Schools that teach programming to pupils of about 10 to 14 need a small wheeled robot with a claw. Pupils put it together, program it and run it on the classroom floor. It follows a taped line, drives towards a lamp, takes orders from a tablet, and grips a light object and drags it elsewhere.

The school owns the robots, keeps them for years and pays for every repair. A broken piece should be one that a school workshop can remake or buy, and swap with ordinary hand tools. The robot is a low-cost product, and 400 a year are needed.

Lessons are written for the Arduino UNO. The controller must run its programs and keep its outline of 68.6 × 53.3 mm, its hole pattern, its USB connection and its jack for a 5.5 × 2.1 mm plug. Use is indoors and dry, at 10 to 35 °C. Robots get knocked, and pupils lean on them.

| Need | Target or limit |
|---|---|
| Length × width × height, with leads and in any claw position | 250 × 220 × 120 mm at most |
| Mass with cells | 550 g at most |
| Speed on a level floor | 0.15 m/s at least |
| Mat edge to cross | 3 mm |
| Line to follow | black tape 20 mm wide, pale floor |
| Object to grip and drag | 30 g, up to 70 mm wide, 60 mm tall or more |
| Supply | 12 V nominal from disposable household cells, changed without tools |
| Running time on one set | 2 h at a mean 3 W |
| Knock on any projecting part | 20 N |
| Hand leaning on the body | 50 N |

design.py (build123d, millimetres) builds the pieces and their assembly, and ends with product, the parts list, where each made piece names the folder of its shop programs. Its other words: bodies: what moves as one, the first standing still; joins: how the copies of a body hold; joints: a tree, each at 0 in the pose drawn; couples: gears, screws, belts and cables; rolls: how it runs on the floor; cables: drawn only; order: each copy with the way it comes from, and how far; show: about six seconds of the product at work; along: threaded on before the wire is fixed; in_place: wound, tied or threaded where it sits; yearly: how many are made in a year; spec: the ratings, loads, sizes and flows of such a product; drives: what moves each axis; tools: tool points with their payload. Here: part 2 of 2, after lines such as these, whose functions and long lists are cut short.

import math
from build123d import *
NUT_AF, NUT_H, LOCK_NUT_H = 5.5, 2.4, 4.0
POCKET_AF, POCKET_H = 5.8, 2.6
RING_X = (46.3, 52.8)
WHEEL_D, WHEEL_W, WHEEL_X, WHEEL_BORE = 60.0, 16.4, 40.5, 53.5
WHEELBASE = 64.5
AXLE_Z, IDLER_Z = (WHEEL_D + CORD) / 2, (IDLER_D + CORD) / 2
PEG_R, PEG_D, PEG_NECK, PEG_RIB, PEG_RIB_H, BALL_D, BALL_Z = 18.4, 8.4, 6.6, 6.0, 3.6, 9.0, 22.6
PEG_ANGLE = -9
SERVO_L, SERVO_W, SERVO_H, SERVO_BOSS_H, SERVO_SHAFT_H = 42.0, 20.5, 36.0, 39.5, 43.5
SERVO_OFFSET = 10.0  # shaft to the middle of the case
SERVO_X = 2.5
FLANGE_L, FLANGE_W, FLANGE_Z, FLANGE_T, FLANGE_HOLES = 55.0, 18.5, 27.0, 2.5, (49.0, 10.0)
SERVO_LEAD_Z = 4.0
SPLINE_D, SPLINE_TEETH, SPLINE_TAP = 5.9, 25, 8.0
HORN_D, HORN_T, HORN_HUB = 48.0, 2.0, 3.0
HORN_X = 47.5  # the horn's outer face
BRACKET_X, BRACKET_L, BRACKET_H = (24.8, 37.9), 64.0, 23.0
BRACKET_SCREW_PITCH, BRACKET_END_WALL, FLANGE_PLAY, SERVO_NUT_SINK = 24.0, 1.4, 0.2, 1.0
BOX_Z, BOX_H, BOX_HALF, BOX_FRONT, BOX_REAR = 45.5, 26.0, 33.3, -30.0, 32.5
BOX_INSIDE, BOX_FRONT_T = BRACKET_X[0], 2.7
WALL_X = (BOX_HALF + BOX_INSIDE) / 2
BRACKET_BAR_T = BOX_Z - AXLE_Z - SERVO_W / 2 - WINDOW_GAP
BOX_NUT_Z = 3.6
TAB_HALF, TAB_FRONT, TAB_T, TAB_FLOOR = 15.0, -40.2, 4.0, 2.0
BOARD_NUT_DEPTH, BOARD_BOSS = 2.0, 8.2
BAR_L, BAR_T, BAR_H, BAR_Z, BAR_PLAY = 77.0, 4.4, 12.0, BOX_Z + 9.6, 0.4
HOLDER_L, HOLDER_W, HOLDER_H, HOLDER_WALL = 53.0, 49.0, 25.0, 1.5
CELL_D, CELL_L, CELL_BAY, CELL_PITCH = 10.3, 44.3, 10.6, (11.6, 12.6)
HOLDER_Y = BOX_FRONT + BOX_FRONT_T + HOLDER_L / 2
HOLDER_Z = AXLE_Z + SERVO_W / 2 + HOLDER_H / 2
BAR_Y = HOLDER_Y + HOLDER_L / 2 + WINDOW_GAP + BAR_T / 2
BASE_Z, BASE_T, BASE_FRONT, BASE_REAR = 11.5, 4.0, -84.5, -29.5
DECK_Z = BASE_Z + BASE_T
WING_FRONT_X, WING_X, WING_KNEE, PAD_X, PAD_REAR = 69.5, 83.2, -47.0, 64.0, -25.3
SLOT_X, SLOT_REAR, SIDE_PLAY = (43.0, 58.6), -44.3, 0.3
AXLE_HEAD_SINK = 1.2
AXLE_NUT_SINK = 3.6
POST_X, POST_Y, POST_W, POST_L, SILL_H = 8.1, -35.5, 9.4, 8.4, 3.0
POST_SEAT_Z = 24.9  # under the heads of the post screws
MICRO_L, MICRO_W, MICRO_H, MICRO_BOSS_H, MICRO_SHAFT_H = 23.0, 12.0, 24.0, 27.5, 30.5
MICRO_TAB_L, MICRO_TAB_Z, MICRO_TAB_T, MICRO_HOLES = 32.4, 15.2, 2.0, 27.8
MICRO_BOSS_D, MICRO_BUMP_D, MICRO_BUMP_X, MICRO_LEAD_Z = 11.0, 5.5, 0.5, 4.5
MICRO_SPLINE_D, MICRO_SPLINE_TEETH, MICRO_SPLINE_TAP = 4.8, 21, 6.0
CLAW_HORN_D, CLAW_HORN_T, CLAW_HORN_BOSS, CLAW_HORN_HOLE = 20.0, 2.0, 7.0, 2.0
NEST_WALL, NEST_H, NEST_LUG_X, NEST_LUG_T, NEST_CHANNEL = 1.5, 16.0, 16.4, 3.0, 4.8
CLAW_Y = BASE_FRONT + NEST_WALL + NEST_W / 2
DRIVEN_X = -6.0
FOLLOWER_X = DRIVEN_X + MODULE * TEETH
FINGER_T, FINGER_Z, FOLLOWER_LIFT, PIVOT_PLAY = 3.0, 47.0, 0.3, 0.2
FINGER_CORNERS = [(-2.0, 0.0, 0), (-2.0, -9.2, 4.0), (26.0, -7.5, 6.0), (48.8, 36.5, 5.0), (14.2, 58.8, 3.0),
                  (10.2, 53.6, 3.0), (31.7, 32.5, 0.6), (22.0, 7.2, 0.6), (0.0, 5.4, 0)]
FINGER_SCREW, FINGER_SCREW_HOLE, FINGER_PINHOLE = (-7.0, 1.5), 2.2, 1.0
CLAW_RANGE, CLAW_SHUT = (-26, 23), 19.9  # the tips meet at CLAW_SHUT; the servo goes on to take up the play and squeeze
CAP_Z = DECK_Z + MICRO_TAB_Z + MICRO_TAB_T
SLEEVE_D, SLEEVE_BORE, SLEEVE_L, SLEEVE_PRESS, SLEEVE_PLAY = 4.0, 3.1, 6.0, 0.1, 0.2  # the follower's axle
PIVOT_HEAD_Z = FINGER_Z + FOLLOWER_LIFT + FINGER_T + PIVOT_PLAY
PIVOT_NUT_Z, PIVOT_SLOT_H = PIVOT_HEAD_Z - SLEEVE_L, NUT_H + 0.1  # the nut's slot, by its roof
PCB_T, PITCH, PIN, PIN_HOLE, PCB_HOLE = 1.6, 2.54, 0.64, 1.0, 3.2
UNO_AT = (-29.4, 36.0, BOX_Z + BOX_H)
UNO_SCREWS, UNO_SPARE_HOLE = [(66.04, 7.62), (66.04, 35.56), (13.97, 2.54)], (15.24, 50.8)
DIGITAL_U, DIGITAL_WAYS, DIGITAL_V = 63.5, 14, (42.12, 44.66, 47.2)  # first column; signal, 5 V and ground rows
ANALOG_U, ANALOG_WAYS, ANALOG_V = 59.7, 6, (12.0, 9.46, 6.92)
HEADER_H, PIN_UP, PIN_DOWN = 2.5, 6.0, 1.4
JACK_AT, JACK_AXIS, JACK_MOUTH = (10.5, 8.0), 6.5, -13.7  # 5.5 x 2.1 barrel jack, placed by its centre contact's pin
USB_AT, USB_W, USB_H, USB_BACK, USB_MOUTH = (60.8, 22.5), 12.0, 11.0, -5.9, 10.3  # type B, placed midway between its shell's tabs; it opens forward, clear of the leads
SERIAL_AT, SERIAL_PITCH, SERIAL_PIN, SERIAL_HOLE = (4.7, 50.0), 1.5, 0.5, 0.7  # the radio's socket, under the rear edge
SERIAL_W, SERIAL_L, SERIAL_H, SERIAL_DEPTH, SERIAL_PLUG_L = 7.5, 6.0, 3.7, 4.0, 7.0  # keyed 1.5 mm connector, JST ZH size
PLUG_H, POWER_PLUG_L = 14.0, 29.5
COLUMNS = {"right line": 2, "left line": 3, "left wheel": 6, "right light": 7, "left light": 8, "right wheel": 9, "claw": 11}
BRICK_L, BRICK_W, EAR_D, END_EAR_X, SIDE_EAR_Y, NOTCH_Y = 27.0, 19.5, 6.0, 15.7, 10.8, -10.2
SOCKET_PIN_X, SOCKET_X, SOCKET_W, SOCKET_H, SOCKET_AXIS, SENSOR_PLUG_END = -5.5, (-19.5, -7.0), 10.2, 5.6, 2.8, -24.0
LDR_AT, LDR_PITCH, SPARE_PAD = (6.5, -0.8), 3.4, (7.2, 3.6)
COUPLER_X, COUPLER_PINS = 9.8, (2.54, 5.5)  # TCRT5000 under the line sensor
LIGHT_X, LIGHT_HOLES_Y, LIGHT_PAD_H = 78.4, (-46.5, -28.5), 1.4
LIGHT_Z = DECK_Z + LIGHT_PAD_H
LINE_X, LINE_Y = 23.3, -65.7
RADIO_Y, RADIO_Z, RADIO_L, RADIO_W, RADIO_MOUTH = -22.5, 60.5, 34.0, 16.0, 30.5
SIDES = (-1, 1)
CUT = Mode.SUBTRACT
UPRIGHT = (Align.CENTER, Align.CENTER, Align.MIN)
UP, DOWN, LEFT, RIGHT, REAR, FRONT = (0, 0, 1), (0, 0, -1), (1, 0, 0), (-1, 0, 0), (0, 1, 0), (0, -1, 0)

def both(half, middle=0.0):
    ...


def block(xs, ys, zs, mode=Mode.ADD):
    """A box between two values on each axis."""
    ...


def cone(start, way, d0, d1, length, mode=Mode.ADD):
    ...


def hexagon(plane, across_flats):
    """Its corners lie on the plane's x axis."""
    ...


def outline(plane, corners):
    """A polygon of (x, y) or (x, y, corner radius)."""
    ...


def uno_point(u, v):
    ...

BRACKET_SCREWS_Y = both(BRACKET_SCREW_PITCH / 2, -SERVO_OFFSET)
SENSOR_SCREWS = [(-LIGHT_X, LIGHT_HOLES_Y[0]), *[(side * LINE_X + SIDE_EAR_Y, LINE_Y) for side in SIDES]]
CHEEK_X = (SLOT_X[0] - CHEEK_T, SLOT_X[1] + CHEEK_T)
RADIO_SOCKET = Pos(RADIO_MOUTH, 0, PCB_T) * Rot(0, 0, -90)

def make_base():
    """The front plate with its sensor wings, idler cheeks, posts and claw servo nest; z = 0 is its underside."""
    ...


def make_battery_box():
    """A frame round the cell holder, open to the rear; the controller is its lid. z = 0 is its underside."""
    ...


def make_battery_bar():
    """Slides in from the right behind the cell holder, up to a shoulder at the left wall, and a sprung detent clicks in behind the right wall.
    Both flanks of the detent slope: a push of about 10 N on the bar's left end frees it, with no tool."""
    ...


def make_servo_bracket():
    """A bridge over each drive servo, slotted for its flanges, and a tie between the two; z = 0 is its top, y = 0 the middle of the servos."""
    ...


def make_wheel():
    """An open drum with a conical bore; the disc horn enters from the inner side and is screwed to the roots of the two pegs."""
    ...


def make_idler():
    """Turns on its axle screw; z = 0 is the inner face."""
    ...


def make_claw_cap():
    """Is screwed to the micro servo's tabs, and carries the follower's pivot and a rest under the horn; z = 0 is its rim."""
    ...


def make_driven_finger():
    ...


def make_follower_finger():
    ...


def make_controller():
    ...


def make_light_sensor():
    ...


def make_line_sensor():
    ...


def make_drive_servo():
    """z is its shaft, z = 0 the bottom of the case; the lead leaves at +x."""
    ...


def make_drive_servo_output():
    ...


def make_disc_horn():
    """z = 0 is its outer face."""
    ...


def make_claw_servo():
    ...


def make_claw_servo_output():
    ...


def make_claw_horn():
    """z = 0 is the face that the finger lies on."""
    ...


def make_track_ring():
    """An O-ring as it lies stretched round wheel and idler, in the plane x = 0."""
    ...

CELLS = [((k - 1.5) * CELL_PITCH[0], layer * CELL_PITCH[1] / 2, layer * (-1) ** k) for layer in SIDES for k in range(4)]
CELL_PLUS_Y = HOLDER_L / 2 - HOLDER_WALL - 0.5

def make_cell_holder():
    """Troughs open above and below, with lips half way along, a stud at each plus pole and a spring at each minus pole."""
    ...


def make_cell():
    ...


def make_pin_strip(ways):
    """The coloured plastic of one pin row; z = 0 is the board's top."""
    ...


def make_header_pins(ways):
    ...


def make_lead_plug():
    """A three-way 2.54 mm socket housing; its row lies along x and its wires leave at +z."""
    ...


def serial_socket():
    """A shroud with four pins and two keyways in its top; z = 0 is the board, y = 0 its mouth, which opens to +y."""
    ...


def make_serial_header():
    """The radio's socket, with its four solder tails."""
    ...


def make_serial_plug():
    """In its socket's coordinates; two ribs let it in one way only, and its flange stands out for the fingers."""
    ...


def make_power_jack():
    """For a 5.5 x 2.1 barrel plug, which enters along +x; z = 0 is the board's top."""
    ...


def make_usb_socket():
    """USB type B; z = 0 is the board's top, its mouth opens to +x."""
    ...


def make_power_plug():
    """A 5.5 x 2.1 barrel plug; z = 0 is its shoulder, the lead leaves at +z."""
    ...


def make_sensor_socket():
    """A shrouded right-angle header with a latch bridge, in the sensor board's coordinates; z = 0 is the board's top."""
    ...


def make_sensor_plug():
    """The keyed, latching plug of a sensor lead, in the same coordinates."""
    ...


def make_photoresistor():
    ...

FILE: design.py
def make_reflex_coupler():
    """TCRT5000; z = 0 is the board's underside, the lenses look along -z."""
    with BuildPart() as coupler:
        block(both(2.9), both(5.1), (-6.0, 0))
        block(both(2.9), both(0.5), (-7.5, 0))
        for y in both(COUPLER_PINS[1] / 2):
            cone((0, y, -6.0), DOWN, 3, 1.8, 1.4)
            for x in both(COUPLER_PINS[0] / 2):
                block(both(0.3, x), both(0.3, y), (0, PCB_T + 1))
    return coupler.part


def make_radio():
    """A Bluetooth serial module on its carrier; the origin is its screw hole, its keyed socket opens to +x."""
    with BuildPart() as radio:
        with BuildSketch():
            with Locations((RADIO_MOUTH - RADIO_L / 2, 0)):
                RectangleRounded(RADIO_L, RADIO_W, 1)
            Circle(PCB_HOLE / 2, mode=CUT)
        extrude(amount=PCB_T)
        block((4, 21), both(6.5), (PCB_T, PCB_T + 0.8))
        block((8, 13), both(3), (PCB_T, PCB_T + 1.8))
        block((14.5, 20), both(4), (PCB_T, PCB_T + 1.8))
        with Locations(RADIO_SOCKET):
            add(serial_socket())
    return radio.part


def screw(d, length, head, point=0.0):
    """head: its half section from the bearing face up to the axis; a tapping screw has a point."""
    tip = [(0, -length), (0.2, -length), (d / 2, point - length)] if point else [(0, -length), (0.38 * d, -length), (d / 2, 0.12 * d - length)]
    with BuildPart() as part:
        revolve(outline(Plane.XZ, tip + head), Axis.Z)
    return part.part


def socket_screw(length, head, key, depth):
    with BuildPart() as part:
        add(screw(3, length, head))
        extrude(hexagon(Plane.XY.offset(head[-1][1]), key), -depth, mode=CUT)
    return part.part


def make_cap_screw(length):
    """ISO 4762 M3."""
    return socket_screw(length, [(1.5, 0), (2.75, 0), (2.75, 2.7), (2.5, 3), (0, 3)], 2.5, 1.6)


def make_button_screw(length):
    """ISO 7380 M3."""
    return socket_screw(length, [(1.5, 0), (2.85, 0), (2.85, 0.3), (2.2, 1.15, 2), (1.3, 1.65), (0, 1.65)], 2, 1.1)


def make_countersunk_screw(length):
    """ISO 10642 M3."""
    return socket_screw(length, [(1.5, -1.86), (3.36, 0), (0, 0)], 2, 1.2)


def make_pan_screw(d, length, head_d, head_h, tapping=False):
    """A cross-recessed pan head: ISO 7045, or a tapping screw for plastics."""
    with BuildPart() as part:
        add(screw(d, length, [(d / 2, 0), (head_d / 2, 0), (head_d / 2, head_h, 0.55 * head_h), (0, head_h)], 0.8 * d * tapping))
        with BuildSketch(Plane.XY.offset(head_h)):
            Rectangle(0.55 * head_d, 0.13 * head_d)
            Rectangle(0.13 * head_d, 0.55 * head_d)
        extrude(amount=-0.6 * head_h, mode=CUT)
    return part.part


def make_nut(height=NUT_H):
    """ISO 4032 M3, or ISO 10511 M3 with its collar."""
    with BuildPart() as nut:
        extrude(hexagon(Plane.XY, NUT_AF), NUT_H)
        revolve(outline(Plane.XZ, [(0, 0), (2.75, 0), (3.3, 0.32), (3.3, NUT_H - 0.32), (2.75, NUT_H), (0, NUT_H)]), Axis.Z, mode=Mode.INTERSECT)
        if height > NUT_H:
            cone((0, 0, NUT_H), UP, 5.2, 4.4, height - NUT_H)
        Hole(1.5)
    return nut.part


def make_pivot_sleeve():
    # A stock spacer; the pivot screw clamps it on the nut, and the follower turns on its outside
    with BuildPart() as sleeve:
        Cylinder(SLEEVE_D / 2, SLEEVE_L, align=UPRIGHT)
        Hole(SLEEVE_BORE / 2)
    return sleeve.part


# ---------------------------------------------------------------- places

def at(origin, z_way=UP, x_way=None):
    return Location(Plane(origin, x_dir=x_way, z_dir=z_way))


def on_axle(side, x, turn=0.0):
    return at((side * x, 0, AXLE_Z), (side, 0, 0), REAR) * Rot(0, 0, turn)


UNO = Pos(UNO_AT) * Rot(0, 0, -90)
UNO_TOP = UNO * Pos(0, 0, PCB_T)
DIGITAL = [UNO_TOP * Pos(DIGITAL_U - (DIGITAL_WAYS - 1) * PITCH / 2, v) for v in DIGITAL_V]
ANALOG = [UNO_TOP * Pos(ANALOG_U - (ANALOG_WAYS - 1) * PITCH / 2, v) for v in ANALOG_V]
PLUGS = {name: UNO_TOP * Pos(DIGITAL_U - column * PITCH, DIGITAL_V[1], HEADER_H) * Rot(0, 0, 90) for name, column in COLUMNS.items()}
JACK = UNO_TOP * Pos(JACK_AT)
USB = UNO_TOP * Pos(USB_AT)
POWER_PLUG = JACK * at((JACK_MOUTH, 0, JACK_AXIS), RIGHT)
SERIAL = UNO * at((0, SERIAL_AT[1]), DOWN, FRONT)
RADIO = at((BOX_HALF, RADIO_Y, RADIO_Z), LEFT, REAR)
SERIAL_PLUGS = [SERIAL, RADIO * RADIO_SOCKET]
LIGHTS = [Pos(-LIGHT_X, LIGHT_HOLES_Y[0] + SIDE_EAR_Y, LIGHT_Z) * Rot(0, 0, 180), Pos(LIGHT_X, LIGHT_HOLES_Y[1] - SIDE_EAR_Y, LIGHT_Z)]
LINES = [Pos(side * LINE_X, LINE_Y, DECK_Z) * Rot(0, 0, -90) for side in SIDES]
SENSOR_TOPS = [place * Pos(0, 0, PCB_T) for place in LIGHTS + LINES]
SERVOS = [on_axle(side, SERVO_X) for side in SIDES]
HORNS = [on_axle(side, HORN_X, -side * PEG_ANGLE) for side in SIDES]
FLANGE_BOLTS = [(side, y, z) for side in SIDES for y in both(FLANGE_HOLES[0] / 2, -SERVO_OFFSET) for z in both(FLANGE_HOLES[1] / 2, AXLE_Z)]
BRACKET_BOLTS = [(side * WALL_X, y) for side in SIDES for y in BRACKET_SCREWS_Y]
HOLDER = Pos(0, HOLDER_Y, HOLDER_Z)
DRIVEN = Pos(DRIVEN_X, CLAW_Y, FINGER_Z)
FOLLOWER = Pos(FOLLOWER_X, CLAW_Y, FINGER_Z + FOLLOWER_LIFT)

# ---------------------------------------------------------------- leads
# Supply: 12 V from eight AAA cells, by a two-core lead and barrel plug to the controller's jack, a 1.1 A resettable fuse and a polarity diode.
# Rail 5 V, 2 A: the controller's step-down converter feeds the processor and the red pin rows; with the plug out, USB feeds them
# through a 0.5 A fuse and a changeover transistor. Rail 3.3 V, 50 mA: its linear regulator.
# Wheel servos (drivers inside, 0.6 A each at stall): columns 6 (left) and 9 (right), white-red-black leads.
# Claw servo (driver and potentiometer inside, 0.5 A at stall): column 11, orange-red-brown lead.
# Line sensors (33 mA each): columns 2 (right) and 3 (left). Light sensors (under 1 mA each): columns 7 and 8, which also reach ADC6 and ADC7.
# Sensor leads are yellow-red-black. Bluetooth module (40 mA): the serial header, four wires; it stays plugged in for uploads.
# There is no brake, fan or stop button.
# The leads lie loose, clear of the wheels, the USB socket, and the ways out of the battery bar and the cell holder.

WIRE_D, RADIO_WIRE_D, POWER_LEAD_D = 1.3, 1.0, 2.6
TWIST_PITCH, FAN_LENGTH, LEAD_STEP = 36.0, 12.0, 6.0


def port(place, origin, way, across, pitch=PITCH):
    """Where a lead leaves a plug or case: the point, its direction, the direction of its row of wires, and their spacing."""
    point = (place * Pos(origin)).position
    return point, (place * Pos(Vector(origin) + Vector(way))).position - point, (place * Pos(Vector(origin) + Vector(across))).position - point, pitch


def lead(colours, start, route, end, twisted=False, d=WIRE_D):
    """The wires of one lead, side by side or twisted, fanning out to the contacts at both ends."""
    path = Edge.make_spline([start[0], *map(Vector, route), end[0]], tangents=[start[1], -end[1]], scale=False)
    steps = round(path.length / LEAD_STEP)
    frames, across = [], start[2]
    for k in range(steps + 1):
        way = path.tangent_at(k / steps)
        across = (across - way * across.dot(way)).normalized()
        frames.append((path.position_at(k / steps), way, across))
    turn = math.atan2(way.dot(across.cross(end[2])), across.dot(end[2])) + 2 * math.pi * twisted * round(path.length / TWIST_PITCH - 1)
    wires = []
    for n, colour in enumerate(colours):
        slot, points = n - (len(colours) - 1) / 2, []
        for k, (point, way, across) in enumerate(frames):
            run = path.length * k / steps
            fan = max(0.0, 1 - min(run, path.length - run) / FAN_LENGTH)
            fan = fan * fan * (3 - 2 * fan)
            angle = turn * min(1.0, max(0.0, (run - LEAD_STEP) / (path.length - 2 * LEAD_STEP)))
            side = across * math.cos(angle) + way.cross(across) * math.sin(angle)
            spacing = (start if k < steps / 2 else end)[3] * fan + d * (0.55 if twisted else 1) * (1 - fan)
            rise = d * (0.3 if slot else -0.6) * twisted * (1 - fan)
            points.append(point + side * slot * spacing + way.cross(side) * rise)
        ways = [start[1], *[(b - a).normalized() for a, b in zip(points, points[2:])], -end[1]]
        wires.append({"d": d, "finish": colour, "through": [["chassis", [round(v, 2) for v in p], [round(v, 3) for v in w]] for p, w in zip(points, ways)]})
    return wires


RED, BLACK, YELLOW, WHITE, ORANGE, BROWN = (f"{colour} plastic" for colour in ("#d01820", "black", "#f2c511", "white", "#f08020", "#5a2a22"))
HEADER_PORTS = {name: port(place, (0, 0, PLUG_H - 1), UP, LEFT) for name, place in PLUGS.items()}
SERIAL_PORTS = [port(place, (0, SERIAL_PLUG_L - SERIAL_DEPTH - 1, SERIAL_H / 2), REAR, LEFT, SERIAL_PITCH) for place in SERIAL_PLUGS]
SENSOR_ROUTES = {
    "right light": [(-47, -34.5, 20.5), (-38, -29, 17.5), (-35, -14, 17), (-35, 8, 17), (-35, 21, 18.5), (-35, 27.5, 29), (-35.5, 26.5, 42),
                    (-37, 20, 51), (-36.5, 17, 62), (-35.5, 15.5, 74), (-33.5, 14, 85.5), (-21, 14, 91), (-8, 14, 90.5), (3, 10, 93), (10, 2, 95.5),
                    (13.5, -6.5, 96)],
    "left light": [(47.5, -40, 20.5), (38, -33.5, 19), (35, -16.5, 17), (34, 8, 17.5), (35, 23, 18.5), (35.5, 34.5, 28.5), (32.5, 40.5, 46),
                   (37.5, 39.5, 69), (27.5, 32, 82), (18, 19.5, 90.5), (20.5, 9, 97), (17, -0.5, 98.5), (16.5, -4.5, 94.5)],
    "right line": [(-23.5, -33, 18.5), (-25, -15, 17), (-29, 8, 17), (-30, 23, 18), (-31, 33, 29), (-35.5, 32, 41), (-38.5, 25.5, 52),
                   (-43.5, 22, 63.5), (-41, 20, 74.5), (-33.5, 18.5, 83), (-23, 10.5, 88), (-10, 8, 89.5), (2, 0, 91.5), (8.5, -10, 94.5),
                   (13, -20, 95.5)],
    "left line": [(23.5, -33, 18.5), (25, -15, 17), (28, 8, 17), (29, 23, 18.5), (30, 34, 27), (30, 37, 46), (29, 37.5, 63), (29.5, 31.5, 78.5),
                  (26, 18, 88.5), (23.5, 2, 93.5), (21.5, -10.5, 96), (17, -15.5, 97)],
}
WHEEL_ROUTES = {
    "right wheel": [(-6, 21, 29), (4, 30, 26.5), (18, 36, 29), (27, 41, 41), (29, 42.5, 56), (26.5, 39, 72.5), (22, 33, 83), (18.5, 24, 90.5),
                    (16.5, 12.5, 96.5), (15.5, 0.5, 96.5), (16, -3, 93)],
    "left wheel": [(8, 21, 31.5), (16.5, 27.5, 31.5), (27.5, 30, 34), (36.5, 34, 43.5), (37.5, 36, 58), (37.5, 34, 70.5), (35, 22.5, 81.5), (29.5, 8.5, 89.5),
                   (22, -2, 98), (19, -8, 98.5)],
}
CLAW_ROUTE = [(-17.5, -76.5, 21), (-25, -74, 27), (-32.5, -66, 35.5), (-34.5, -56, 43), (-36, -44, 48.5), (-36, -24, 48.5), (-36, -6, 51),
              (-35.5, 5, 52.5), (-36.5, 11, 59), (-40.5, 22, 68.5), (-34.5, 34, 69.5), (-27.5, 41.5, 71), (-19, 39.5, 71), (-7, 40, 72.5),
              (1, 37.5, 80), (8.5, 29, 84), (13.5, 16.5, 88), (16, 7, 95), (15, 2, 93)]
RADIO_ROUTE = [(36, 15.5, 64), (35.5, 18.5, 72), (31.5, 24.5, 77), (24, 30.5, 75.5), (19.5, 40.5, 78.5), (20.5, 46, 77), (20.5, 46.5, 70.5)]
POWER_ROUTE = [(-21, 74.5, 77.5), (-19.5, 78, 70), (-17, 74.5, 62.5), (-15, 66, 58), (-19, 55, 55), (-26.5, 49, 48.5), (-34.5, 49, 37.5),
               (-33.5, 48, 25.5), (-25, 47, 20.5), (-11, 47.5, 33.5), (-16, 43, 46.5), (-16.5, 34, 50.5)]

CABLES = [
    *[wire for top, name in zip(SENSOR_TOPS, ("right light", "left light", "right line", "left line"))
      for wire in lead((YELLOW, RED, BLACK), port(top, (SENSOR_PLUG_END + 1, 0, SOCKET_AXIS), RIGHT, FRONT), SENSOR_ROUTES[name], HEADER_PORTS[name], twisted=True)],
    *[wire for place, name in zip(SERVOS, WHEEL_ROUTES)
      for wire in lead((WHITE, RED, BLACK), port(place, (SERVO_L / 2 - SERVO_OFFSET + 3, 0, SERVO_LEAD_Z), LEFT, REAR, WIRE_D), WHEEL_ROUTES[name], HEADER_PORTS[name])],
    *lead((ORANGE, RED, BROWN), port(Pos(0, CLAW_Y, DECK_Z), (-MICRO_L / 2, 0, MICRO_LEAD_Z), RIGHT, FRONT, WIRE_D), CLAW_ROUTE, HEADER_PORTS["claw"]),
    *lead((RED, BLACK, YELLOW, WHITE), SERIAL_PORTS[1], RADIO_ROUTE, SERIAL_PORTS[0], d=RADIO_WIRE_D),
    *lead((BLACK,), port(POWER_PLUG, (0, 0, POWER_PLUG_L), UP, LEFT), POWER_ROUTE, port(HOLDER, (-16, HOLDER_L / 2, -5), REAR, LEFT), d=POWER_LEAD_D),
]

if __name__ == "__main__":
    wheel, idler, ring = make_wheel(), make_idler(), make_track_ring()
    servo, output, horn, cell = make_drive_servo(), make_drive_servo_output(), make_disc_horn(), make_cell()
    light, line, photoresistor, coupler = make_light_sensor(), make_line_sensor(), make_photoresistor(), make_reflex_coupler()
    socket, sensor_plug, lead_plug, serial_plug = make_sensor_socket(), make_sensor_plug(), make_lead_plug(), make_serial_plug()
    long_strip, short_strip = make_pin_strip(DIGITAL_WAYS), make_pin_strip(ANALOG_WAYS)
    nut, m3x6, m3x10, m3x25 = make_nut(), *map(make_cap_screw, (6, 10, 25))
    lock_nut, servo_bolt, bracket_screw = make_nut(LOCK_NUT_H), make_button_screw(16), make_countersunk_screw(10)
    horn_screw, tapping = make_pan_screw(3, 8, 5.6, 2.4), make_pan_screw(2.2, 9.5, 4.2, 1.8, tapping=True)

    assembly = Compound(children=[
        Pos(0, 0, BOX_Z) * make_battery_box(),  # Battery box-1
        Pos(0, 0, BASE_Z) * make_base(),  # Base-1
        Pos(0, BAR_Y, BAR_Z) * make_battery_bar(),  # Battery bar-1
        Pos(0, -SERVO_OFFSET, BOX_Z) * make_servo_bracket(),  # Servo bracket-1
        *[at((x, y, BOX_Z - BRACKET_BAR_T + 0.09), DOWN) * bracket_screw for x, y in BRACKET_BOLTS],  # Bracket screw
        *[Pos(x, y, BOX_Z + BOX_NUT_Z) * nut for x, y in BRACKET_BOLTS],  # Bracket nut
        *[at((x, POST_Y, POST_SEAT_Z), DOWN) * m3x25 for x in both(POST_X)],  # Post screw
        *[Pos(x, POST_Y, BOX_Z + TAB_FLOOR) * nut for x in both(POST_X)],  # Post nut

        *[place * servo for place in SERVOS],  # Drive servo
        *[on_axle(side, SERVO_X, -side * PEG_ANGLE) * output for side in SIDES],  # Drive servo output
        *[at((side * BRACKET_X[1], y, z), (side, 0, 0)) * servo_bolt for side, y, z in FLANGE_BOLTS],  # Servo screw
        *[at((side * (BRACKET_X[0] + SERVO_NUT_SINK), y, z), (-side, 0, 0), REAR) * nut for side, y, z in FLANGE_BOLTS],  # Servo nut
        *[place * horn for place in HORNS],  # Disc horn
        *[place * horn_screw for place in HORNS],  # Horn screw
        *[place * Pos(0, 0, WHEEL_X - HORN_X) * wheel for place in HORNS],  # Wheel
        *[place * at((x, 0, -HORN_T), DOWN) * tapping for place in HORNS for x in both(PEG_R)],  # Peg screw
        *[at((side * (SLOT_X[0] + SIDE_PLAY), -WHEELBASE, IDLER_Z), (side, 0, 0)) * idler for side in SIDES],  # Idler
        *[at((side * (CHEEK_X[1] - AXLE_HEAD_SINK), -WHEELBASE, IDLER_Z), (side, 0, 0)) * m3x25 for side in SIDES],  # Axle screw
        *[at((side * (CHEEK_X[0] + AXLE_NUT_SINK), -WHEELBASE, IDLER_Z), (-side, 0, 0), UP) * lock_nut for side in SIDES],  # Axle nut
        *[Pos(side * x, 0, 0) * ring for side in SIDES for x in RING_X],  # Track ring

        Pos(0, CLAW_Y, DECK_Z) * make_claw_servo(),  # Claw servo-1
        Pos(DRIVEN_X, CLAW_Y, DECK_Z) * make_claw_servo_output(),  # Claw servo output-1
        Pos(0, CLAW_Y, CAP_Z) * make_claw_cap(),  # Claw cap-1
        at((-MICRO_HOLES / 2, CLAW_Y, DECK_Z + MICRO_TAB_Z), DOWN) * make_pan_screw(2.2, 6.5, 4.2, 1.8, tapping=True),  # Cap screw-1
        at((MICRO_HOLES / 2, CLAW_Y, DECK_Z + MICRO_TAB_Z - NEST_LUG_T), DOWN) * tapping,  # Tab screw-1
        DRIVEN * make_claw_horn(),  # Claw horn-1
        DRIVEN * make_pan_screw(2, 5, 4, 1.6),  # Claw horn screw-1
        DRIVEN * make_driven_finger(),  # Driven finger-1
        DRIVEN * Pos(*FINGER_SCREW, FINGER_T) * make_pan_screw(2, 6, 4, 1.6),  # Finger screw-1
        FOLLOWER * make_follower_finger(),  # Follower finger-1
        Pos(FOLLOWER_X, CLAW_Y, PIVOT_HEAD_Z) * m3x10,  # Pivot screw-1
        Pos(FOLLOWER_X, CLAW_Y, PIVOT_NUT_Z) * make_pivot_sleeve(),  # Pivot sleeve-1
        at((FOLLOWER_X, CLAW_Y, PIVOT_NUT_Z), DOWN, LEFT) * nut,  # Pivot nut-1

        *[place * light for place in LIGHTS],  # Light sensor
        *[place * Pos(*LDR_AT, PCB_T) * photoresistor for place in LIGHTS],  # Photoresistor
        *[place * line for place in LINES],  # Line sensor
        *[place * Pos(COUPLER_X, 0) * coupler for place in LINES],  # Reflex coupler
        *[place * socket for place in SENSOR_TOPS],  # Sensor socket
        *[place * sensor_plug for place in SENSOR_TOPS],  # Sensor plug
        SENSOR_TOPS[0] * Pos(0, SIDE_EAR_Y) * m3x10,  # Light sensor screw-1
        at((LIGHT_X, LIGHT_HOLES_Y[1], BASE_Z), DOWN) * m3x10,  # Light sensor screw-2
        *[place * Pos(0, SIDE_EAR_Y) * m3x10 for place in SENSOR_TOPS[2:]],  # Line sensor screw
        *[at((x, y, BASE_Z), DOWN) * nut for x, y in SENSOR_SCREWS],  # Sensor nut
        SENSOR_TOPS[1] * Pos(0, SIDE_EAR_Y) * nut,  # Sensor nut-4

        UNO * make_controller(),  # Controller-1
        *[UNO_TOP * Pos(hole) * m3x6 for hole in UNO_SCREWS],  # Board screw
        *[at((*uno_point(*hole), UNO_AT[2] - BOARD_NUT_DEPTH), DOWN, way) * nut for hole, way in zip(UNO_SCREWS, (REAR, REAR, LEFT))],  # Board nut
        DIGITAL[1] * make_header_pins(DIGITAL_WAYS),  # Digital pins-1
        DIGITAL[0] * long_strip,  # Digital signal strip-1
        DIGITAL[1] * long_strip,  # Digital supply strip-1
        DIGITAL[2] * long_strip,  # Digital ground strip-1
        ANALOG[1] * make_header_pins(ANALOG_WAYS),  # Analog pins-1
        ANALOG[0] * short_strip,  # Analog signal strip-1
        ANALOG[1] * short_strip,  # Analog supply strip-1
        ANALOG[2] * short_strip,  # Analog ground strip-1
        *[place * lead_plug for place in PLUGS.values()],  # Lead plug
        JACK * make_power_jack(),  # Power jack-1
        USB * make_usb_socket(),  # USB socket-1
        POWER_PLUG * make_power_plug(),  # Power plug-1
        SERIAL * make_serial_header(),  # Serial header-1
        *[place * serial_plug for place in SERIAL_PLUGS],  # Serial plug
        RADIO * make_radio(),  # Bluetooth module-1
        RADIO * Pos(0, 0, PCB_T) * m3x10,  # Radio screw-1
        at((BOX_INSIDE + POCKET_H + 0.2, RADIO_Y, RADIO_Z), RIGHT, UP) * nut,  # Radio nut-1
        HOLDER * make_cell_holder(),  # Cell holder-1
        *[HOLDER * at((x, way * (CELL_PLUS_Y - CELL_L), z), (0, way, 0)) * cell for x, z, way in CELLS],  # Cell
    ])


def copies(name, *numbers):
    return [f"{name}-{n}" for n in numbers]


def made(folder, material="PLA", finish="#f5e000 plastic"):
    return {"folder": folder, "material": material, "finish": finish}


def bought(name, material, finish, grams, **more):
    return {"bought": name, "material": material, "finish": finish, "grams": grams, **more}


def black(standard):
    return {"bought": standard, "finish": "blackened steel"}


def tapped(d, pitch, top, depth, centre=(0, 0)):
    return [{"male": False, "d": d, "pitch": pitch, "from": [*centre, top], "to": [*centre, top - depth]}]


def put(names, way, travel):
    return {"put": names, "from": way, "travel": travel}


def drive_side(n, side):
    """Steps that put the servo, wheel and idler of one side on the body."""
    out, inward, four = (side, 0, 0), (-side, 0, 0), range(4 * n - 3, 4 * n + 1)
    servo = [put([f"Drive servo-{n}", f"Drive servo output-{n}"], DOWN, 30), put(copies("Servo screw", *four), out, 22)]
    wheel = [{"group": f"wheel {n}", "steps": [{"put": [f"Wheel-{n}"]}, put([f"Disc horn-{n}"], inward, 15), put(copies("Peg screw", 2 * n - 1, 2 * n), inward, 20)]},
             put([f"@wheel {n}"], out, 20),
             put([f"Horn screw-{n}"], out, 25)]
    idler = [put([f"Axle nut-{n}"], inward, 5), put([f"Idler-{n}"], FRONT, 45), put([f"Axle screw-{n}"], out, 30)]
    return servo, wheel, idler


def sensor_steps(name, board, element, n, element_way, plug_way):
    return {"group": name, "steps": [{"put": [board]}, put([element], element_way, 10), put([f"Sensor socket-{n}"], UP, 10), put([f"Sensor plug-{n}"], plug_way, 15)]}

(RIGHT_SERVO, RIGHT_WHEEL, RIGHT_IDLER), (LEFT_SERVO, LEFT_WHEEL, LEFT_IDLER) = drive_side(1, -1), drive_side(2, 1)
DRIVE_SERVO = "continuous-rotation servo SM-S4303R, 5 V, 0.32 N m stall, 60 rpm, 250:1"
CLAW_SERVO = "metal-geared micro servo ES08MA, 5 V, 0.15 N m stall, 0.12 s per 60 degrees, 300:1"
DIGITAL_HEADER, ANALOG_HEADER = "pin header 3 x 14, 2.54 mm, 3 A", "pin header 3 x 6, 2.54 mm, 3 A"
STRIPS = {"signal": "#f2c511 plastic", "supply": "#d0212b plastic", "ground": "black plastic"}
WHITE_BOARD = "white plastic"
FINGERTIP = [DRIVEN_X - FINGER_CORNERS[5][0], CLAW_Y - FINGER_CORNERS[5][1], FINGER_Z]

product = {
    "name": "3D-printed wheeled robot with claw",
    "yearly": 400,
    "pieces": {
        "Base": made("base"),
        "Battery box": made("battery_box"),
        "Battery bar": made("battery_bar"),
        "Servo bracket": made("servo_bracket"),
        "Wheel": made("wheel"),
        "Idler": made("idler"),
        "Claw cap": made("claw_cap"),
        "Driven finger": made("driven_finger"),
        "Follower finger": made("follower_finger"),
        "Controller": made("controller", "FR4", WHITE_BOARD),
        "Light sensor": made("light_sensor", "FR4", WHITE_BOARD),
        "Line sensor": made("line_sensor", "FR4", WHITE_BOARD),
        "Drive servo": bought(DRIVE_SERVO, "ABS", "black plastic", 41),
        "Drive servo output": bought(DRIVE_SERVO, "PA6", "white plastic", 3, threads=tapped(3, 0.5, SERVO_SHAFT_H, SPLINE_TAP)),
        "Disc horn": bought("disc servo horn 48 mm, 25 teeth", "PA6", "#222222 plastic", 4),
        "Claw servo": bought(CLAW_SERVO, "ABS", "black plastic", 10.6),
        "Claw servo output": bought(CLAW_SERVO, "brass C360", "brass", 1.4, threads=tapped(2, 0.4, MICRO_SHAFT_H, MICRO_SPLINE_TAP)),
        "Claw horn": bought("brass disc servo horn 20 mm, 21 teeth, tapped M2", "brass C360", "brass", 5.6, threads=tapped(2, 0.4, 0, CLAW_HORN_T, FINGER_SCREW)),
        "Track ring": bought("O-ring belt 82 x 3, NBR 70 Shore A", "rubber NBR", "black rubber", 2.3),
        "Cell holder": bought("battery holder 8 x AAA, 12 V, with contact springs and two-core lead", "PP", "black plastic", 18),
        "Cell": {"bought": "CELL AAA", "grams": 11.5, "finish": "#b87333 paint"},
        "Power jack": bought("DC barrel jack 5.5 x 2.1 for boards, 2.5 A", "PBT-GF30", "black plastic", 1.5),
        "USB socket": bought("USB type B socket for boards, right-angle", "PBT-GF30", "black plastic", 3),
        "Power plug": bought("DC barrel plug 5.5 x 2.1, centre positive, 2.5 A", "PVC", "black plastic", 4),
        "Digital pins": bought(DIGITAL_HEADER, "brass C260", "gold", 1.6),
        **{f"Digital {kind} strip": bought(DIGITAL_HEADER, "PBT-GF30", finish, 0.3) for kind, finish in STRIPS.items()},
        "Analog pins": bought(ANALOG_HEADER, "brass C260", "gold", 0.7),
        **{f"Analog {kind} strip": bought(ANALOG_HEADER, "PBT-GF30", finish, 0.13) for kind, finish in STRIPS.items()},
        "Serial header": bought("keyed right-angle connector 4-way, 1.5 mm, 1 A", "PBT-GF30", "black plastic", 0.2),
        "Lead plug": bought("crimp plug 3-way, 2.54 mm, 3 A", "PBT-GF30", "black plastic", 0.5),
        "Serial plug": bought("keyed crimp plug 4-way, 1.5 mm, 1 A", "PA6", "black plastic", 0.2),
        "Sensor socket": bought("latching right-angle connector 3-way, 2.54 mm, 3 A", "PBT-GF30", "black plastic", 0.7),
        "Sensor plug": bought("latching crimp plug 3-way, 2.54 mm, 3 A", "PA6", "black plastic", 0.6),
        "Photoresistor": bought("photoresistor GL5528, 10 kohm at 10 lux", "ceramic", "#d9b8a0 plastic", 0.2),
        "Reflex coupler": bought("infrared reflex coupler TCRT5000", "PC", "black plastic", 0.4),
        "Bluetooth module": bought("Bluetooth serial module on a carrier with one 3.2 mm hole and a keyed socket, 5 V, 40 mA", "FR4", "#1f4fa0 plastic", 4),
        "Bracket screw": black("ISO10642 M3x10"),
        **{f"{use} screw": black("ISO4762 M3x25") for use in ("Post", "Axle")},
        "Servo screw": black("ISO7380 M3x16"),
        "Board screw": black("ISO4762 M3x6"),
        **{f"{use} screw": black("ISO4762 M3x10") for use in ("Pivot", "Light sensor", "Radio")},
        "Line sensor screw": black("ISO4762 M3x10"),
        **{f"{use} nut": black("ISO4032 M3") for use in ("Bracket", "Post", "Servo", "Sensor", "Board", "Radio", "Pivot")},
        "Axle nut": black("ISO10511 M3"),
        "Pivot sleeve": bought("spacer sleeve for M3, 4 x 3.1 x 6", "brass C360", "brass", 0.25),
        "Horn screw": {"bought": "ISO7045 M3x8"},
        "Claw horn screw": {"bought": "ISO7045 M2x5"},
        "Peg screw": {"bought": "TAPPING 2.2x9.5"},
        "Tab screw": {"bought": "TAPPING 2.2x9.5"},
        "Cap screw": {"bought": "TAPPING 2.2x6.5"},
        "Finger screw": {"bought": "ISO7045 M2x6"},
    },
    "bodies": {
        "chassis": ["Battery box-1"],
        **{f"{name} wheel": [f"Wheel-{n}", f"Disc horn-{n}", f"Horn screw-{n}", f"Drive servo output-{n}", *copies("Peg screw", 2 * n - 1, 2 * n)]
           for n, name in ((1, "right"), (2, "left"))},
        "right idler": ["Idler-1"],
        "left idler": ["Idler-2"],
        "driven finger": ["Driven finger-1", "Claw horn-1", "Claw horn screw-1", "Finger screw-1", "Claw servo output-1"],
        "follower finger": ["Follower finger-1"],
    },
    "joins": [
        ["Battery bar-1", "Battery box-1", "snap"],
        *[[nut, "Battery box-1", "snap"] for nut in copies("Bracket nut", 1, 2, 3, 4) + copies("Board nut", 1, 2, 3)],
        *[[nut, "Battery box-1", "press"] for nut in copies("Post nut", 1, 2) + ["Radio nut-1"]],
        *[[f"Servo nut-{n}", "Servo bracket-1", "press"] for n in range(1, 9)],
        *[[nut, "Base-1", "press"] for nut in copies("Axle nut", 1, 2)],
        ["Pivot nut-1", "Claw cap-1", "snap"],
        ["Pivot sleeve-1", "Claw cap-1", "press"],
        *[[f"Cell-{n}", "Cell holder-1", "snap"] for n in range(1, 9)],
        *[[part, "Controller-1", "solder"] for part in ("Digital pins-1", "Analog pins-1", "Power jack-1", "USB socket-1", "Serial header-1")],
        *[[f"Sensor socket-{n}", board, "solder"] for n, board in enumerate(copies("Light sensor", 1, 2) + copies("Line sensor", 1, 2), 1)],
        *[[f"Photoresistor-{n}", f"Light sensor-{n}", "solder"] for n in (1, 2)],
        *[[f"Reflex coupler-{n}", f"Line sensor-{n}", "solder"] for n in (1, 2)],
        *[[f"Sensor plug-{n}", f"Sensor socket-{n}", "snap"] for n in range(1, 5)],
        *[[f"{field} {kind} strip-1", f"{field} pins-1", "press"] for field in ("Digital", "Analog") for kind in STRIPS],
        *[[f"Lead plug-{n}", "Digital pins-1", "press"] for n in range(1, len(PLUGS) + 1)],
        ["Serial plug-1", "Serial header-1", "press"],
        ["Serial plug-2", "Bluetooth module-1", "press"],
        ["Power plug-1", "Power jack-1", "press"],
    ],
    "joints": [
        *[{"name": f"{name} wheel", "type": "hinge", "on": "chassis", "moves": f"{name} wheel", "at": [side * HORN_X, 0, AXLE_Z], "axis": LEFT}
          for side, name in zip(SIDES, ("right", "left"))],
        *[{"name": f"{name} idler", "type": "hinge", "on": "chassis", "moves": f"{name} idler", "at": [side * sum(SLOT_X) / 2, -WHEELBASE, IDLER_Z], "axis": LEFT}
          for side, name in zip(SIDES, ("right", "left"))],
        {"name": "claw", "type": "hinge", "on": "chassis", "moves": "driven finger", "at": [DRIVEN_X, CLAW_Y, FINGER_Z], "axis": UP, "range": CLAW_RANGE},
        {"name": "follower", "type": "hinge", "on": "chassis", "moves": "follower finger", "at": [FOLLOWER_X, CLAW_Y, FINGER_Z], "axis": UP,
         "range": [-CLAW_RANGE[1], -CLAW_RANGE[0]]},
    ],
    "couples": [
        {"follows": "follower", "drive": "claw", "ratio": -1, "between": ["Follower finger-1", "Driven finger-1"]},
        {"follows": "right idler", "drive": "right wheel", "between": ["Idler-1", "Wheel-1"], "belt": "Track ring-1"},
        {"follows": "left idler", "drive": "left wheel", "between": ["Idler-2", "Wheel-2"], "belt": "Track ring-3"},
    ],
    "drives": [
        {"joint": "right wheel", "by": ["Drive servo-1", "Drive servo output-1"], "rated": 0.11, "peak": 0.32, "speed": 360},
        {"joint": "left wheel", "by": ["Drive servo-2", "Drive servo output-2"], "rated": 0.11, "peak": 0.32, "speed": 360},
        {"joint": "claw", "by": ["Claw servo-1", "Claw servo output-1"], "rated": 0.06, "peak": 0.15, "speed": 500},
    ],
    # The claw has no lift: its load is gripped and dragged along the floor
    "tools": [{"on": "Driven finger-1", "at": FINGERTIP, "payload_kg": 0.03}],
    "rolls": {"along": FRONT, "wheels": [["right wheel", "Wheel-1"], ["left wheel", "Wheel-2"], ["right idler", "Idler-1"], ["left idler", "Idler-2"]]},
    "cables": CABLES,
    "order": [
        {"put": ["Battery box-1"]},
        put(copies("Post nut", 1, 2), UP, 5),
        put(["Radio nut-1"], RIGHT, 10),
        put(copies("Bracket nut", 1, 2), LEFT, 12),
        put(copies("Bracket nut", 3, 4), RIGHT, 12),
        {"group": "bracket", "steps": [
            {"put": ["Servo bracket-1"]},
            put(copies("Servo nut", 1, 2, 3, 4), LEFT, 10),
            put(copies("Servo nut", 5, 6, 7, 8), RIGHT, 10)]},
        put(["@bracket"], DOWN, 20),
        put(copies("Bracket screw", 1, 2, 3, 4), DOWN, 35),
        *RIGHT_SERVO, *LEFT_SERVO,
        put(["Bluetooth module-1"], LEFT, 15),
        put(["Radio screw-1"], LEFT, 15),
        put(["Serial plug-2"], REAR, 12),
        {"group": "front", "steps": [
            {"put": ["Base-1"]},
            *RIGHT_IDLER, *LEFT_IDLER,
            {"group": "claw drive", "steps": [
                {"put": ["Claw cap-1"]},
                put(["Pivot nut-1"], LEFT, 15),
                put(["Pivot sleeve-1"], UP, 10),
                put(["Claw servo-1", "Claw servo output-1"], DOWN, 20),
                put(["Cap screw-1"], DOWN, 25)]},
            put(["@claw drive"], UP, 25),  # its lead is threaded out under the right lug first
            put(["Tab screw-1"], DOWN, 30),
            sensor_steps("right line", "Line sensor-1", "Reflex coupler-1", 3, DOWN, REAR),
            sensor_steps("left line", "Line sensor-2", "Reflex coupler-2", 4, DOWN, REAR),
            {"put": ["@right line"], "path": [[0, 0, 1.6], [0, 13, 0], [0, 0, 40]]},
            {"put": ["@left line"], "path": [[0, 0, 1.6], [0, 13, 0], [0, 0, 40]]},
            put(copies("Line sensor screw", 1, 2), UP, 40),
            put(copies("Sensor nut", 2, 3), DOWN, 10)]},
        put(["@front"], DOWN, 45),
        put(copies("Post screw", 1, 2), DOWN, 40),
        *RIGHT_WHEEL, *LEFT_WHEEL,
        sensor_steps("right light", "Light sensor-1", "Photoresistor-1", 1, UP, LEFT),
        sensor_steps("left light", "Light sensor-2", "Photoresistor-2", 2, UP, RIGHT),
        {"put": ["@right light"], "path": [[0, 0, 3.5], [-45, 0, 0]]},
        {"put": ["@left light"], "path": [[0, 0, 3.5], [45, 0, 0]]},
        put(["Light sensor screw-1"], UP, 15),
        put(["Sensor nut-1"], DOWN, 10),
        put(["Light sensor screw-2"], DOWN, 15),
        put(["Sensor nut-4"], UP, 10),
        {"put": copies("Track ring", 1, 2, 3, 4), "in_place": "wound"},  # closed rings, stretched on sideways over wing and wheel
        put(["Claw horn-1"], UP, 10),
        put(["Claw horn screw-1"], UP, 10),
        put(["Driven finger-1"], UP, 10),
        put(["Finger screw-1"], UP, 10),
        put(["Follower finger-1"], UP, 10),
        put(["Pivot screw-1"], UP, 15),
        put(copies("Board nut", 1, 2), REAR, 10),
        put(["Board nut-3"], LEFT, 10),
        {"group": "controller", "steps": [
            {"put": ["Controller-1"]},
            put(["Digital pins-1", *[f"Digital {kind} strip-1" for kind in STRIPS]], UP, 10),
            put(["Analog pins-1", *[f"Analog {kind} strip-1" for kind in STRIPS]], UP, 10),
            put(["Power jack-1"], UP, 10),
            put(["USB socket-1"], UP, 10),
            put(["Serial header-1"], DOWN, 10)]},
        put(["@controller"], UP, 15),
        put(copies("Board screw", 1, 2, 3), UP, 20),
        put(["Serial plug-1"], REAR, 12),
        *[put([f"Lead plug-{n}"], UP, 20) for n in range(1, len(PLUGS) + 1)],
        {"group": "battery", "steps": [{"put": ["Cell holder-1"]}, put(copies("Cell", 1, 2, 3, 4), DOWN, 15), put(copies("Cell", 5, 6, 7, 8), UP, 15)]},
        put(["@battery"], REAR, 65),
        put(["Battery bar-1"], RIGHT, 75),
        put(["Power plug-1"], REAR, 15),
    ],
    "show": [
        {"move": {"claw": CLAW_RANGE[0]}, "seconds": 0.8},
        {"move": {"roll": 200}, "seconds": 2.0},
        {"move": {"claw": CLAW_SHUT}, "seconds": 0.8},
        {"move": {"roll": 0}, "seconds": 2.0},
        {"move": {"claw": 0}, "seconds": 0.8},
    ],
    "spec": {"grams": 497, "volts": 12, "watts": 3, "run_hours": 2,
             "work": [{"drive": "claw", "by": "motor", "out": "follower", "travel": CLAW_RANGE[1] - CLAW_RANGE[0], "newtons": 40, "rated": 150}],
             # Knocks on a fingertip, a wing and a wheel peg, and a hand leaning on the box
             "loads": [{"on": "Driven finger-1", "newtons": 20, "way": DOWN, "at": FINGERTIP},
                       {"on": "Base-1", "newtons": 20, "way": DOWN, "at": [WING_X - 2, WING_KNEE, DECK_Z]},
                       {"on": "Wheel-2", "newtons": 20, "way": DOWN, "at": [WHEEL_X + BALL_Z, PEG_R, AXLE_Z]},
                       {"on": "Battery box-1", "newtons": 50, "way": DOWN, "at": [0, BOX_FRONT, BOX_Z + BOX_H]}]},
}
